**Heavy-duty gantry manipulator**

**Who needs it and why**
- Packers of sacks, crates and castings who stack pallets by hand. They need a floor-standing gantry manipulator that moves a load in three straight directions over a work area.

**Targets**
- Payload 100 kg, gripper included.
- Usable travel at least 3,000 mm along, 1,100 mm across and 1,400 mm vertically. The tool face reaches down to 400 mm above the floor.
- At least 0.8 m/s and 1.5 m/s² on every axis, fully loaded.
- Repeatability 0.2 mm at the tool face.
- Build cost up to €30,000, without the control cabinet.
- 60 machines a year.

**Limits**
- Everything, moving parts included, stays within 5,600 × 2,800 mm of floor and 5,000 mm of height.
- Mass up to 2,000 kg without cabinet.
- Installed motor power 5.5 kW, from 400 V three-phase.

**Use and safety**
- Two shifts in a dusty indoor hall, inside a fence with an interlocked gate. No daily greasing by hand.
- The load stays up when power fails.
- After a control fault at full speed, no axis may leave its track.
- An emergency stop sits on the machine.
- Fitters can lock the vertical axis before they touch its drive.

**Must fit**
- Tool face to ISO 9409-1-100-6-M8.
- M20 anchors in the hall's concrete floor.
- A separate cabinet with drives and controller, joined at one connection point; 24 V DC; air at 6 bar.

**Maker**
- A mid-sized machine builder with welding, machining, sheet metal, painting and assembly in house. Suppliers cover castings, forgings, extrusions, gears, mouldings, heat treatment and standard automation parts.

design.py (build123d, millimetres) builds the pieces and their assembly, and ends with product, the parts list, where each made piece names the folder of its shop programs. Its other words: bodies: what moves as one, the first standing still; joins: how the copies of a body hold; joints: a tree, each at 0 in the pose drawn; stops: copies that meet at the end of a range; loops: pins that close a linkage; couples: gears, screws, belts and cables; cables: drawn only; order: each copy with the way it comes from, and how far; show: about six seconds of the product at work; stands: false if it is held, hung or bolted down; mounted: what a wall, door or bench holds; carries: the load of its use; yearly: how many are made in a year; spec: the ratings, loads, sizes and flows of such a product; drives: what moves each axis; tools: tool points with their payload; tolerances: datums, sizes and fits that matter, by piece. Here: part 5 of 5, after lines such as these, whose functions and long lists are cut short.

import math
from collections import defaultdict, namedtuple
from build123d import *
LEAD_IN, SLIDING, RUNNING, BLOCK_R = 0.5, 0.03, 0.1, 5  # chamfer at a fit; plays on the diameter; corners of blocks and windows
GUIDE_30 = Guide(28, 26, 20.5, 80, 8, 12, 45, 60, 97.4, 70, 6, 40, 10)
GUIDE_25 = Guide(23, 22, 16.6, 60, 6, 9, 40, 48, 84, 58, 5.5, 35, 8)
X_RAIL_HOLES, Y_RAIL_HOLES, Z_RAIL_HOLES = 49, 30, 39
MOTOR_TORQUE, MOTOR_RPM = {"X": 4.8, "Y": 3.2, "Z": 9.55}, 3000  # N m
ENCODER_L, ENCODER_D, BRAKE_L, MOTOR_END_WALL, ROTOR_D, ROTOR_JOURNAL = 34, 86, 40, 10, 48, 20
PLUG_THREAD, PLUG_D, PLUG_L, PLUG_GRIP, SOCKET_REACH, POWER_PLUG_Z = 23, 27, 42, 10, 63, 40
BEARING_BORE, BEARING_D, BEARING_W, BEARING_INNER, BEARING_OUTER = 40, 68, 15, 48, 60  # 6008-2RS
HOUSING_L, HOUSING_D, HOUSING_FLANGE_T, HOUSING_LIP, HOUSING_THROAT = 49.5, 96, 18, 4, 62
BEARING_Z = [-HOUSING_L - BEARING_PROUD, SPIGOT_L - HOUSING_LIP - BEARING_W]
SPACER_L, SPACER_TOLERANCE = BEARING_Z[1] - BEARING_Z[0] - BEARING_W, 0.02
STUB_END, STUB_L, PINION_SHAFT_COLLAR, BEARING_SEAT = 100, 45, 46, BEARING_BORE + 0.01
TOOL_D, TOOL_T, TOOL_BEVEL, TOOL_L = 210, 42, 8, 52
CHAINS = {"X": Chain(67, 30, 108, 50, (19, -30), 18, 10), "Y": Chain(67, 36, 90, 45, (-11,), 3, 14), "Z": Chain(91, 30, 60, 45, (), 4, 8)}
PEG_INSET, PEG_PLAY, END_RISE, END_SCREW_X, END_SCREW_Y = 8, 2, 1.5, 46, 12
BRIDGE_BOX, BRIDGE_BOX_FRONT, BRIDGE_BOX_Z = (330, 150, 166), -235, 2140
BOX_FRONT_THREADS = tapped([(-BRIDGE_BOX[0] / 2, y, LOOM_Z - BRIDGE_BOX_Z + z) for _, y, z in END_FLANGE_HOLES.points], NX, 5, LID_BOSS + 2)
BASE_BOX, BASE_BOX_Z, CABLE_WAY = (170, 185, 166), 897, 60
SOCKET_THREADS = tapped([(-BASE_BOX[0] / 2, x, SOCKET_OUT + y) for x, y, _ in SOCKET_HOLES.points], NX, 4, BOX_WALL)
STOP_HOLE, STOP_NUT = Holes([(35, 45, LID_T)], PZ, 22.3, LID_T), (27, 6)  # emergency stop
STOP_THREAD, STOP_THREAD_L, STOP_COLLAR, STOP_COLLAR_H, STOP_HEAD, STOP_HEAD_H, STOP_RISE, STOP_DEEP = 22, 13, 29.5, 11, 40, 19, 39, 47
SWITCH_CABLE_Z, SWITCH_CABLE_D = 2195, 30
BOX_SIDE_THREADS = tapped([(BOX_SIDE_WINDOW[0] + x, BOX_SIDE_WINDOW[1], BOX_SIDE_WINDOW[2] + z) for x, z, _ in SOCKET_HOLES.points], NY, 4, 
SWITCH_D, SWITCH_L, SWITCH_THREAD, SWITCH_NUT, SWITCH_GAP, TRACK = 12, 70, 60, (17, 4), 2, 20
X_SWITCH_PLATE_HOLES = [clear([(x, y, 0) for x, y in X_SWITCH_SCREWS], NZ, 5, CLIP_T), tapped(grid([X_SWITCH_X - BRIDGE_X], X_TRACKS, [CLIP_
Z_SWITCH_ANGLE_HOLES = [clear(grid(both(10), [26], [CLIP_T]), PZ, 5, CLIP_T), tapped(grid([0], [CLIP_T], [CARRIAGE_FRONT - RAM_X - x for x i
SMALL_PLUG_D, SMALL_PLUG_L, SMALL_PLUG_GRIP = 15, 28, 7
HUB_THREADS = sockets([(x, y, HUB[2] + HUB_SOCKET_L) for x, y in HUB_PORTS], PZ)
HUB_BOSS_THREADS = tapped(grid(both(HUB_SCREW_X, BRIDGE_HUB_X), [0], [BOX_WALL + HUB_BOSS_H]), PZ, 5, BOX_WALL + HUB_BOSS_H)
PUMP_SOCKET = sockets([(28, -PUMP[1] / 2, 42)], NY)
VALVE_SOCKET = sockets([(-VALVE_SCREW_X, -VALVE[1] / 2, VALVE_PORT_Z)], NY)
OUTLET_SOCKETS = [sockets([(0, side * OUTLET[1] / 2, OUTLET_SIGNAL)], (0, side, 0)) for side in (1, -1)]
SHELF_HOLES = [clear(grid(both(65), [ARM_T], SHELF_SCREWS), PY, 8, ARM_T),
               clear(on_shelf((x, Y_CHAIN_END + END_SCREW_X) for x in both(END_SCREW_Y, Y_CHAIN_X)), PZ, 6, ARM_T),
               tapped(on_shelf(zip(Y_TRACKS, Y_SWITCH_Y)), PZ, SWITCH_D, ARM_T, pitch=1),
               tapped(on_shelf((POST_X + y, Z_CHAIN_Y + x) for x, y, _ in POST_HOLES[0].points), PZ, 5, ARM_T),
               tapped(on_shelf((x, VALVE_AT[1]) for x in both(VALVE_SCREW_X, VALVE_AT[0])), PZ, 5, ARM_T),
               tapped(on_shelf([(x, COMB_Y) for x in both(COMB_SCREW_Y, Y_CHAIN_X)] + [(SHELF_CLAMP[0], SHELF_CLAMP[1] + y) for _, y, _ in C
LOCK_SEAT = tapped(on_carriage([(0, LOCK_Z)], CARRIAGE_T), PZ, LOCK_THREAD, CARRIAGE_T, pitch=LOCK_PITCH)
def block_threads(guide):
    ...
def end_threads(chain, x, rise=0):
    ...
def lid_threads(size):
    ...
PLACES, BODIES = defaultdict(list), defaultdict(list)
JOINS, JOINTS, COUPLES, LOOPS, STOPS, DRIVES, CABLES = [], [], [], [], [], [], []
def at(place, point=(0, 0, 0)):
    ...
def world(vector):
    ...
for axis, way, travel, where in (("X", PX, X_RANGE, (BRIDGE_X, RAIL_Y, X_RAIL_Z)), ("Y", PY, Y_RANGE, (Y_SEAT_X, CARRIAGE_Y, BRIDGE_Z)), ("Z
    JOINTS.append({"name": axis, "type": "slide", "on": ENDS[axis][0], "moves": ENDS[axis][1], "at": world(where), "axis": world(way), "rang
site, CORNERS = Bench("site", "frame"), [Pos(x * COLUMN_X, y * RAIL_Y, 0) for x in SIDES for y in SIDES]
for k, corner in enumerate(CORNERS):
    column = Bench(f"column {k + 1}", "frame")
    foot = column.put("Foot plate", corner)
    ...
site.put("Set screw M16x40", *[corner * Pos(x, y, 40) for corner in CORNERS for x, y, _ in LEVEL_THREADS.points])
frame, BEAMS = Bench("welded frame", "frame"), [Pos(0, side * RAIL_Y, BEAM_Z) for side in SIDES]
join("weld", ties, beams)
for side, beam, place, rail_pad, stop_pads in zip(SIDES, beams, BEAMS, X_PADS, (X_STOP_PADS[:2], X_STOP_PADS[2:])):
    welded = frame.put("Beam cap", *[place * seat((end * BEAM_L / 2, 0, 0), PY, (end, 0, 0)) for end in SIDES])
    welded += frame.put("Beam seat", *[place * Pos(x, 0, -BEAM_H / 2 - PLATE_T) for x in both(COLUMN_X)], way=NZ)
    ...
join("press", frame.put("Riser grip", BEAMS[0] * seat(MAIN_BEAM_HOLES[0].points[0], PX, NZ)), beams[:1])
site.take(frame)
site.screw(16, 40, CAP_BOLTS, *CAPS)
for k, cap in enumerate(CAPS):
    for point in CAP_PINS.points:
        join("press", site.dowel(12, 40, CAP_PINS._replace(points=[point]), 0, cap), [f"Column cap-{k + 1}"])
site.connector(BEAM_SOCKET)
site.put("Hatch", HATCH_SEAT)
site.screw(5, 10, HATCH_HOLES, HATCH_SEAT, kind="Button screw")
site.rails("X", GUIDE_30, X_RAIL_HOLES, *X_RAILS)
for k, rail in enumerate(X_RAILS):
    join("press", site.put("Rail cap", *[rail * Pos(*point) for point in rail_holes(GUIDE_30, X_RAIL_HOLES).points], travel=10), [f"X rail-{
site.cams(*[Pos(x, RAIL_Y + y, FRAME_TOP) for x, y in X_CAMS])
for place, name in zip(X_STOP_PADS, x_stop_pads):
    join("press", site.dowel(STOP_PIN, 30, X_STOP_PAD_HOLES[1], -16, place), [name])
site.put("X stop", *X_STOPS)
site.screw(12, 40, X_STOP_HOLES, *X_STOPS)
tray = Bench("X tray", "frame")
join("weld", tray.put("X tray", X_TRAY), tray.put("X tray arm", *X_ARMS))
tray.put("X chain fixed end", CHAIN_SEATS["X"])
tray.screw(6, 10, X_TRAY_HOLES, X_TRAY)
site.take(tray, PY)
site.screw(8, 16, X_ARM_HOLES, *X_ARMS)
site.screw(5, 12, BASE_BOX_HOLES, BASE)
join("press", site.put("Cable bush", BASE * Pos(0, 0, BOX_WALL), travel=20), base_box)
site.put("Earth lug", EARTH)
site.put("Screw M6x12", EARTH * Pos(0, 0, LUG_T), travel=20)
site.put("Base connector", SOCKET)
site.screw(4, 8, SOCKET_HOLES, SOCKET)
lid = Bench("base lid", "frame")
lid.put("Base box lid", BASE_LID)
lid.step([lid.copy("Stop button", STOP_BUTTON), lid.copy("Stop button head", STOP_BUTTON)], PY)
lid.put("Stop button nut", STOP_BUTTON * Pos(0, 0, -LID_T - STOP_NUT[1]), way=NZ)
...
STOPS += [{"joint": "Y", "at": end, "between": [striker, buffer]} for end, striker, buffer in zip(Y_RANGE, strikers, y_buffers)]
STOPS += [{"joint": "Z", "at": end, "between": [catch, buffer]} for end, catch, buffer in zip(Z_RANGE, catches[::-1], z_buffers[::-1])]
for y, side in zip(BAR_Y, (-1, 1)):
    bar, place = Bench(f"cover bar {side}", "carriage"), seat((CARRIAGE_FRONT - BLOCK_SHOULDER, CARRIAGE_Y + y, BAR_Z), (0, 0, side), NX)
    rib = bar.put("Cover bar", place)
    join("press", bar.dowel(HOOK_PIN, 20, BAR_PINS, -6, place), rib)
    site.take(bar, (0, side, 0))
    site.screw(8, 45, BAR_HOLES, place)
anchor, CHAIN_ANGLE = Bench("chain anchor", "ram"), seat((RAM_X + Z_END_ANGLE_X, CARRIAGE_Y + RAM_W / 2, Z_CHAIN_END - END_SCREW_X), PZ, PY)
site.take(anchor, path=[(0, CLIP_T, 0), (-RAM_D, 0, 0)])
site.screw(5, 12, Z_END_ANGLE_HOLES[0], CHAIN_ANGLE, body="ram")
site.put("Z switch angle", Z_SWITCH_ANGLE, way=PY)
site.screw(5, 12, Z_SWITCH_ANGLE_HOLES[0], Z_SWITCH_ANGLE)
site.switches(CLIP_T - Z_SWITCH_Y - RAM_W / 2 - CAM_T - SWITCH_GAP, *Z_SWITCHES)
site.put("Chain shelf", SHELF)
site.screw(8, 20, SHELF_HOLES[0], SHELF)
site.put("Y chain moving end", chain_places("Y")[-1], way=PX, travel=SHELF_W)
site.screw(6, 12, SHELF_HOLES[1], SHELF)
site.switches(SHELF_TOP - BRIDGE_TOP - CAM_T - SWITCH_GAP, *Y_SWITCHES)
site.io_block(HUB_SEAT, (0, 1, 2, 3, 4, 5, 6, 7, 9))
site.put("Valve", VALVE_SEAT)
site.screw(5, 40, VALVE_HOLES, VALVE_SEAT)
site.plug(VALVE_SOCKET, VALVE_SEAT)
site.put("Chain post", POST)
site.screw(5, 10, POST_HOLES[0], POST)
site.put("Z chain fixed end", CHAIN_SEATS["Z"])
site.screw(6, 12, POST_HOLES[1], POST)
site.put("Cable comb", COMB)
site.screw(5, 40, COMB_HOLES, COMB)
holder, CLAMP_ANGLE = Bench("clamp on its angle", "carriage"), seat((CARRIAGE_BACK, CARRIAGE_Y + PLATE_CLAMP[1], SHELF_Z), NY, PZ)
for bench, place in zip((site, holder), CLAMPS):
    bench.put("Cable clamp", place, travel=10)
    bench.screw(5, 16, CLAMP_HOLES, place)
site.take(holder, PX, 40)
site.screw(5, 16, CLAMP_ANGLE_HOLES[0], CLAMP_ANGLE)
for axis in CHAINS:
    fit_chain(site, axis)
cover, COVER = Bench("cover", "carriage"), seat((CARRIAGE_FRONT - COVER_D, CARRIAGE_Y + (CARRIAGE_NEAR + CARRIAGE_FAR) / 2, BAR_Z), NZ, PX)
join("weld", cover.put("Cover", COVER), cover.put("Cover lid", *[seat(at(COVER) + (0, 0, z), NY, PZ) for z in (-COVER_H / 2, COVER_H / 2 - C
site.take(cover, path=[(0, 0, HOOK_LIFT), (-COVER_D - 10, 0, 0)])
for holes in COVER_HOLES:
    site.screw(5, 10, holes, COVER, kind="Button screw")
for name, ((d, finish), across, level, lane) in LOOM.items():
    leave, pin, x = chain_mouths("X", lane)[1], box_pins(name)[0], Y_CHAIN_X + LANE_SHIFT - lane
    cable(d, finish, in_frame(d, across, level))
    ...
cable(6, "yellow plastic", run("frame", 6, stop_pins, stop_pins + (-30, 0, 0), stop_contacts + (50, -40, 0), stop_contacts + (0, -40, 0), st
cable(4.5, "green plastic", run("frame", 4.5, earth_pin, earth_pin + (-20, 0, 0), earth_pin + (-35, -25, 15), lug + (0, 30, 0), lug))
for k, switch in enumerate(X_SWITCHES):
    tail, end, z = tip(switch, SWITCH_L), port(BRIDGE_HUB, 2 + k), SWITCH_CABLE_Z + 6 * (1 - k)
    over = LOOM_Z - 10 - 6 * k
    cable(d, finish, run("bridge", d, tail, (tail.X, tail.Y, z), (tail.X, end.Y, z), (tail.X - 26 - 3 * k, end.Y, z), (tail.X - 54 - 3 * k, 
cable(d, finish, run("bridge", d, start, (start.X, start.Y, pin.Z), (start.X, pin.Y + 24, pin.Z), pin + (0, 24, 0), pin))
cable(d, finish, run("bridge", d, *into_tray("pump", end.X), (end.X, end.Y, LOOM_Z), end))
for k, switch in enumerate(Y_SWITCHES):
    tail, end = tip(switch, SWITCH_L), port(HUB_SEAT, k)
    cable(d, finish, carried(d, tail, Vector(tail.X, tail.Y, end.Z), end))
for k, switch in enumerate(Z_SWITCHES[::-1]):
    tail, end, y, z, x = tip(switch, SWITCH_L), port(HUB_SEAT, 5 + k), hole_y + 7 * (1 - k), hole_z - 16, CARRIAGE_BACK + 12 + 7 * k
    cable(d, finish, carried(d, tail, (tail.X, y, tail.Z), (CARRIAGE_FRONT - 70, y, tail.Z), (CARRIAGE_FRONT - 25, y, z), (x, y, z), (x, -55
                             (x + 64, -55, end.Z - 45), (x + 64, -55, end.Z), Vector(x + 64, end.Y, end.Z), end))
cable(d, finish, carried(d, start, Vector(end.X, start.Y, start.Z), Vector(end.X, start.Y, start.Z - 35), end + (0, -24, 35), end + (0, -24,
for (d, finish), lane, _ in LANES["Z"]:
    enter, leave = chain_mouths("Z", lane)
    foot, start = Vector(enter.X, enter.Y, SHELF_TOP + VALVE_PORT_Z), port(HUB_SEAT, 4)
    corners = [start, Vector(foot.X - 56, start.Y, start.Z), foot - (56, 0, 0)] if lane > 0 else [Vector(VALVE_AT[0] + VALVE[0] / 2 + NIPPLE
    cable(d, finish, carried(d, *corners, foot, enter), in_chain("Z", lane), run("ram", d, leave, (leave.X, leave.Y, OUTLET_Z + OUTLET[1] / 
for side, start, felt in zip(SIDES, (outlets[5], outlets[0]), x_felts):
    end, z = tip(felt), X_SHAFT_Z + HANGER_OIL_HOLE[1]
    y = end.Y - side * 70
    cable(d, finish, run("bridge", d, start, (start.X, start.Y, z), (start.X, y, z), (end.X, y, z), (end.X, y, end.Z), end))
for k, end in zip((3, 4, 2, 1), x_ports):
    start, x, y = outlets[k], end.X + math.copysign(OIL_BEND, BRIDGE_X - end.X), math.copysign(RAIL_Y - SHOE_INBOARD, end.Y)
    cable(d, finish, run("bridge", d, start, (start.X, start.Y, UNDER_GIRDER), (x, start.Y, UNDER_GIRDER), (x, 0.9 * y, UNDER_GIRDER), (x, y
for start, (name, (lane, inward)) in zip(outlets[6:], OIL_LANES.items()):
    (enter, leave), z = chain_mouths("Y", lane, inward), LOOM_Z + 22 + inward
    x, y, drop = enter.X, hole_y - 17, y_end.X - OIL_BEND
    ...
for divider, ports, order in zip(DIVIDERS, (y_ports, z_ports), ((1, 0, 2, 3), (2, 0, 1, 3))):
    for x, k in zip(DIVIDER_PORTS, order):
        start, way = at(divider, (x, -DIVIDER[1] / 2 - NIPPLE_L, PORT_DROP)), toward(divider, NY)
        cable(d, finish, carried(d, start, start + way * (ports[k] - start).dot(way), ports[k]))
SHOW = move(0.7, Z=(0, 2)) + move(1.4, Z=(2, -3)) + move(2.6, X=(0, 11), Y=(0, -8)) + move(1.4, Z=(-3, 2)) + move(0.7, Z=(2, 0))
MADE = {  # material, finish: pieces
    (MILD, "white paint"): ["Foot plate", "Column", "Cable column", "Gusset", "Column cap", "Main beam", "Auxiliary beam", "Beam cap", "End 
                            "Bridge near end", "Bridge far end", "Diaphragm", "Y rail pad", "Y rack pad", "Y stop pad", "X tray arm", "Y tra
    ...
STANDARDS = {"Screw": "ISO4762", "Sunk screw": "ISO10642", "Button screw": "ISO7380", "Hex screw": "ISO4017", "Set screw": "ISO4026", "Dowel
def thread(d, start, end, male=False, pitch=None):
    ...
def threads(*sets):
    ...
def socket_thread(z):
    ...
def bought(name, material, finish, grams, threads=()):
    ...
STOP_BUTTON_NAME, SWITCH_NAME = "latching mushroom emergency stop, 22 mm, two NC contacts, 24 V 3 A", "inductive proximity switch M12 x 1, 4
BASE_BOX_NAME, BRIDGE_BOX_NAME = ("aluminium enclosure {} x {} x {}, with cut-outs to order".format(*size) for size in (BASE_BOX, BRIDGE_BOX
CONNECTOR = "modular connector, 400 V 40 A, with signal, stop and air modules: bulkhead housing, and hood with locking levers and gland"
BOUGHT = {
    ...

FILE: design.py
    "M23 plug": bought("circular plug M23, keyed, 630 V 28 A", "zinc", "nickel", 110, [thread(PLUG_THREAD, (0, 0, 0), (0, 0, PLUG_GRIP), pitch=1)]),
    "M12 plug": bought("circular plug M12, A-coded, 24 V 4 A", "PA6", "black plastic", 15, [thread(SWITCH_D, (0, 0, 0), (0, 0, -SMALL_PLUG_GRIP), True, 1)]),
    "I/O block": bought("fieldbus input and output block, 24 V 4 A, ten M12 ports", "PA6-GF30", "black plastic", 260, threads(HUB_THREADS)),
    "Switch": bought(SWITCH_NAME, "brass", "nickel", 35, [thread(SWITCH_D, (0, 0, 0), (0, 0, SWITCH_THREAD), True, 1)]),
    "Switch nut": bought(SWITCH_NAME, "brass", "nickel", 4, [thread(SWITCH_D, (0, 0, 0), (0, 0, SWITCH_NUT[1]), pitch=1)]),
    "Valve": bought("solenoid valve 5/2, bistable, 24 V 2 W, 8 bar, push-in fittings, M12 socket", "aluminium", "aluminium", 220, threads(VALVE_SOCKET)),
    "Tool outlet": bought("outlet block, two air couplings and an M12 socket", "aluminium", "black anodised", 300, threads(*OUTLET_SOCKETS)),
    "Oil pump": bought("electric lubricator, 24 V 5 W, 250 ml, ten metered outlets, M12 socket", "PA6-GF30", "black plastic", 1100, threads(PUMP_SOCKET)),
    "Oil divider": bought("oil divider, one inlet and four metered outlets, push-in fittings 4", "aluminium", "aluminium", 55),
    "Cable bush": bought(f"ribbed push-in grommet for a hole of {CABLE_WAY}, NBR", "rubber NBR", "black rubber", 14),
    "Small cable bush": bought(f"ribbed push-in grommet for a hole of {SWITCH_CABLE_D}, NBR", "rubber NBR", "black rubber", 5),
    "Riser grip": bought(f"slit cable entry grommet for a hole of {CABLE_WAY}, eight ways, with strain relief, NBR", "rubber NBR", "black rubber", 40),
    "Cable comb": bought("split multiple cable clamp, eight ways, two screws M5", "PA6", "black plastic", 110),
    "Cable clamp": bought("split multiple cable clamp, four ways, two screws M5", "PA6", "black plastic", 16),
    "Earth lug": bought("angled ring lug for the protective earth, 6 mm2, M6", "copper", "copper", 4),
    "Base box": bought(BASE_BOX_NAME, "aluminium", "light grey paint", 1750, threads(lid_threads(BASE_BOX), SOCKET_THREADS)),
    "Base box lid": bought(BASE_BOX_NAME, "aluminium", "light grey paint", 330),
    "Bridge box": bought(BRIDGE_BOX_NAME, "aluminium", "black paint", 2500, threads(lid_threads(BRIDGE_BOX), HUB_BOSS_THREADS, BOX_FRONT_THREADS, BOX_SIDE_THREADS)),
    "Bridge box lid": bought(BRIDGE_BOX_NAME, "aluminium", "black paint", 580),
    "Base connector": bought(CONNECTOR, "aluminium", "grey paint", 320),
    "Connector hood": bought(CONNECTOR, "aluminium", "grey paint", 340),
    "Stop button": bought(STOP_BUTTON_NAME, "PA6", "black plastic", 14, [thread(STOP_THREAD, (0, 0, -STOP_THREAD_L), (0, 0, -0.5), True, 1.5)]),
    "Stop button head": bought(STOP_BUTTON_NAME, "PA6", "red plastic", 14),
    "Stop button nut": bought(STOP_BUTTON_NAME, "PA6", "grey plastic", 4, [thread(STOP_THREAD, (0, 0, 0), (0, 0, STOP_NUT[1]), pitch=1.5)]),
    "Stop button contacts": bought(STOP_BUTTON_NAME, "PA6", "grey plastic", 28)}
for axis, guide, size, count, kilonewtons, rail_grams, block_grams in (("X", GUIDE_30, 30, X_RAIL_HOLES, 38.7, 4.47, 880), ("Y", GUIDE_25, 25, Y_RAIL_HOLES, 26.5, 3.21, 510), ("Z", GUIDE_25, 25, Z_RAIL_HOLES, 26.5, 3.21, 510)):
    name = f"profile rail and carriage {size}, standard, {count * guide.pitch} long, {kilonewtons} kN"
    BOUGHT[f"{axis} rail"] = bought(name, "bearing steel", "ground steel", rail_grams * count * guide.pitch)
    BOUGHT[f"{axis} guide block"] = bought(name, "bearing steel", "ground steel", block_grams, threads(block_threads(guide)))
for axis, kilowatts, grams in (("X", 1.5, 5100), ("Y", 1, 4200), ("Z", 3, 8300)):
    name = f"AC servo motor, frame 100, 400 V {kilowatts} kW, {MOTOR_TORQUE[axis]} N m, {MOTOR_RPM} rpm, absolute encoder" + ", 24 V brake 12 N m" * (axis == "Z")
    BOUGHT[f"{axis} motor"] = bought(name, "aluminium", "black paint", 0.27 * grams, [socket_thread(-POWER_PLUG_Z)])
    BOUGHT[f"{axis} motor stator"] = bought(name, "steel", "copper", 0.42 * grams)
    BOUGHT[f"{axis} motor rotor"] = bought(name, "steel", "steel", 0.31 * grams)
    BOUGHT[f"{axis} motor encoder"] = bought(name, "aluminium", "black paint", 400, [socket_thread(-ENCODER_L / 2)])
BOUGHT["Z motor brake"] = bought(name, "steel", "steel", 1200)
for axis, chain in CHAINS.items():
    name, grams = f"cable chain {chain.w} x {chain.h}, pitch {chain.pitch}", chain.pitch * (chain.w + 2 * chain.h) / 150
    BOUGHT[f"{axis} chain link"] = bought(f"{name}, link", "PA6-GF30", "black plastic", grams)
    BOUGHT[f"{axis} chain fixed end"] = bought(f"{name}, end bracket with pins and brass inserts", "PA6-GF30", "black plastic", grams, threads(*end_threads(chain, -END_SCREW_X)))
    BOUGHT[f"{axis} chain moving end"] = bought(f"{name}, end bracket with eyes and " + ("flange" if axis == "X" else "brass inserts"), "PA6-GF30", "black plastic", grams,
                                                threads(*end_threads(chain, END_SCREW_X, END_RISE)) * (axis != "X"))
    BOUGHT[f"{axis} cable grip"] = bought(f"strain-relief insert for a chain {chain.w} x {chain.h}, NBR", "rubber NBR", "black rubber", chain.w * chain.h / 160)
for name in PLACES:
    kind, _, size = name.rpartition(" ")
    if kind in STANDARDS:
        BOUGHT[name] = {"bought": f"{STANDARDS[kind]} {size}"}

PIECES = {name: {"folder": name.lower().replace(" ", "_"), "material": material, "finish": finish} for (material, finish), names in MADE.items() for name in names}

for name, holes in (("X switch plate", X_SWITCH_PLATE_HOLES[1]), ("Z switch angle", Z_SWITCH_ANGLE_HOLES[1]), ("Chain shelf", SHELF_HOLES[2]), ("Carriage plate", LOCK_SEAT)):
    PIECES[name]["threads"] = threads(holes)

TOOL_POINT, PAYLOAD = world(at(RAM_FOOT, (0, 0, -TOOL_L))), 100
product = {
    "name": "Heavy-duty gantry manipulator",
    "yearly": 60,
    "pieces": {**PIECES, **BOUGHT},
    "bodies": dict(BODIES),
    "joins": JOINS,  # all screws on bridge, carriage, ram, rails and racks also get medium threadlocker
    "joints": JOINTS,  # X, Y and Z range from buffer to buffer; the limit switches trip OVERTRAVEL before
    "stops": STOPS,
    "loops": LOOPS,
    "couples": COUPLES,
    # Ram, chain and payload weigh 1,700 N: 0.57 of the Z motor's rated torque at a standstill, and 0.81 lifting at 2 m/s2 with rotor and friction.
    # The brake holds 2.2 times that weight. The Z lock is put in before the Z drive is touched; it takes the ram within 60 mm.
    # Racks, pinions and shafts run open: the machine works inside a fence whose gate is in the stop circuit.
    "drives": DRIVES,
    "tools": [{"on": "Tool flange-1", "at": TOOL_POINT, "payload_kg": PAYLOAD}],
    # Supply rails. Drives, controller and safety relay stand in a cabinet of their own; everything enters at the base connector,
    # and unplugs again on the main beam and on the bridge box, so that frame, X chain and bridge are each wired and renewed alone.
    #   400 V three-phase, behind a 20 A breaker: three servo drives; X 4.7 A (14 A peak), Y 3.1 A (9 A), Z 8.9 A (27 A), each by its orange cable,
    #     4 x 1.5 mm2 with earth and screen, to the motor's M23 plug. Their earth cores bond the motors, and with them bridge and carriage.
    #   Protective earth: a 6 mm2 lead from the base connector to a screw of its own, which bonds box and frame.
    #   24 V, 0.8 A: the Z drive's brake output, by the extra pair in the Z power cable, to the brake.
    #   5 V, 0.2 A each: the drives' encoder inputs, by the green cables, to the three encoders.
    #   24 V, fused at 4 A: the cabinet's supply and the fieldbus, by the grey trunk, to the bridge's I/O block (three X switches, oil pump)
    #     and on to the carriage's (three Y and three Z switches, valve, tool socket).
    #   24 V, two channels: the safety relay, by the yellow cable, to the stop button; it has the drives brake to rest, then closes
    #     the Z brake and takes their torque off.
    #   Air at 6 bar: by the blue hose to the valve, and by two more to the tool outlet.
    #   Oil: by clear lines from the pump to the four felt pinions, the four X blocks, and two dividers for the Y and Z blocks.
    "cables": CABLES,
    "order": site.steps,  # chains are snapped together and filled with their cables before they are laid in
    # The spacer and the shaft's collar are equally long within the bearings' axial play, so that the cover's clamp doesn't load the balls.
    "tolerances": {"Bearing spacer": {"datums": [[HOUSING_THROAT / 2 + 1, 0, 0], [(BEARING_D - RUNNING) / 2, 0, SPACER_L / 2]],
                                      "features": [{"at": [HOUSING_THROAT / 2 + 1, 0, SPACER_L], "place": SPACER_TOLERANCE}]},
                   "Pinion shaft": {"datums": [[BEARING_BORE / 2 + 1, 0, BEARING_Z[0] + BEARING_W], [BEARING_SEAT / 2, 0, BEARING_Z[0]]],
                                    "features": [{"at": [BEARING_BORE / 2 + 1, 0, BEARING_Z[1]], "place": SPACER_TOLERANCE}]}},
    "show": SHOW,
    "carries": [{"on": ["Tool flange-1"], "newtons": round(PAYLOAD * 9.81)}],
    "stands": False,
    "mounted": [f"Foot plate-{k + 1}" for k in range(len(CORNERS))],
    "spec": {"grams": 1680000, "volts": 400, "watts": 5500},
}
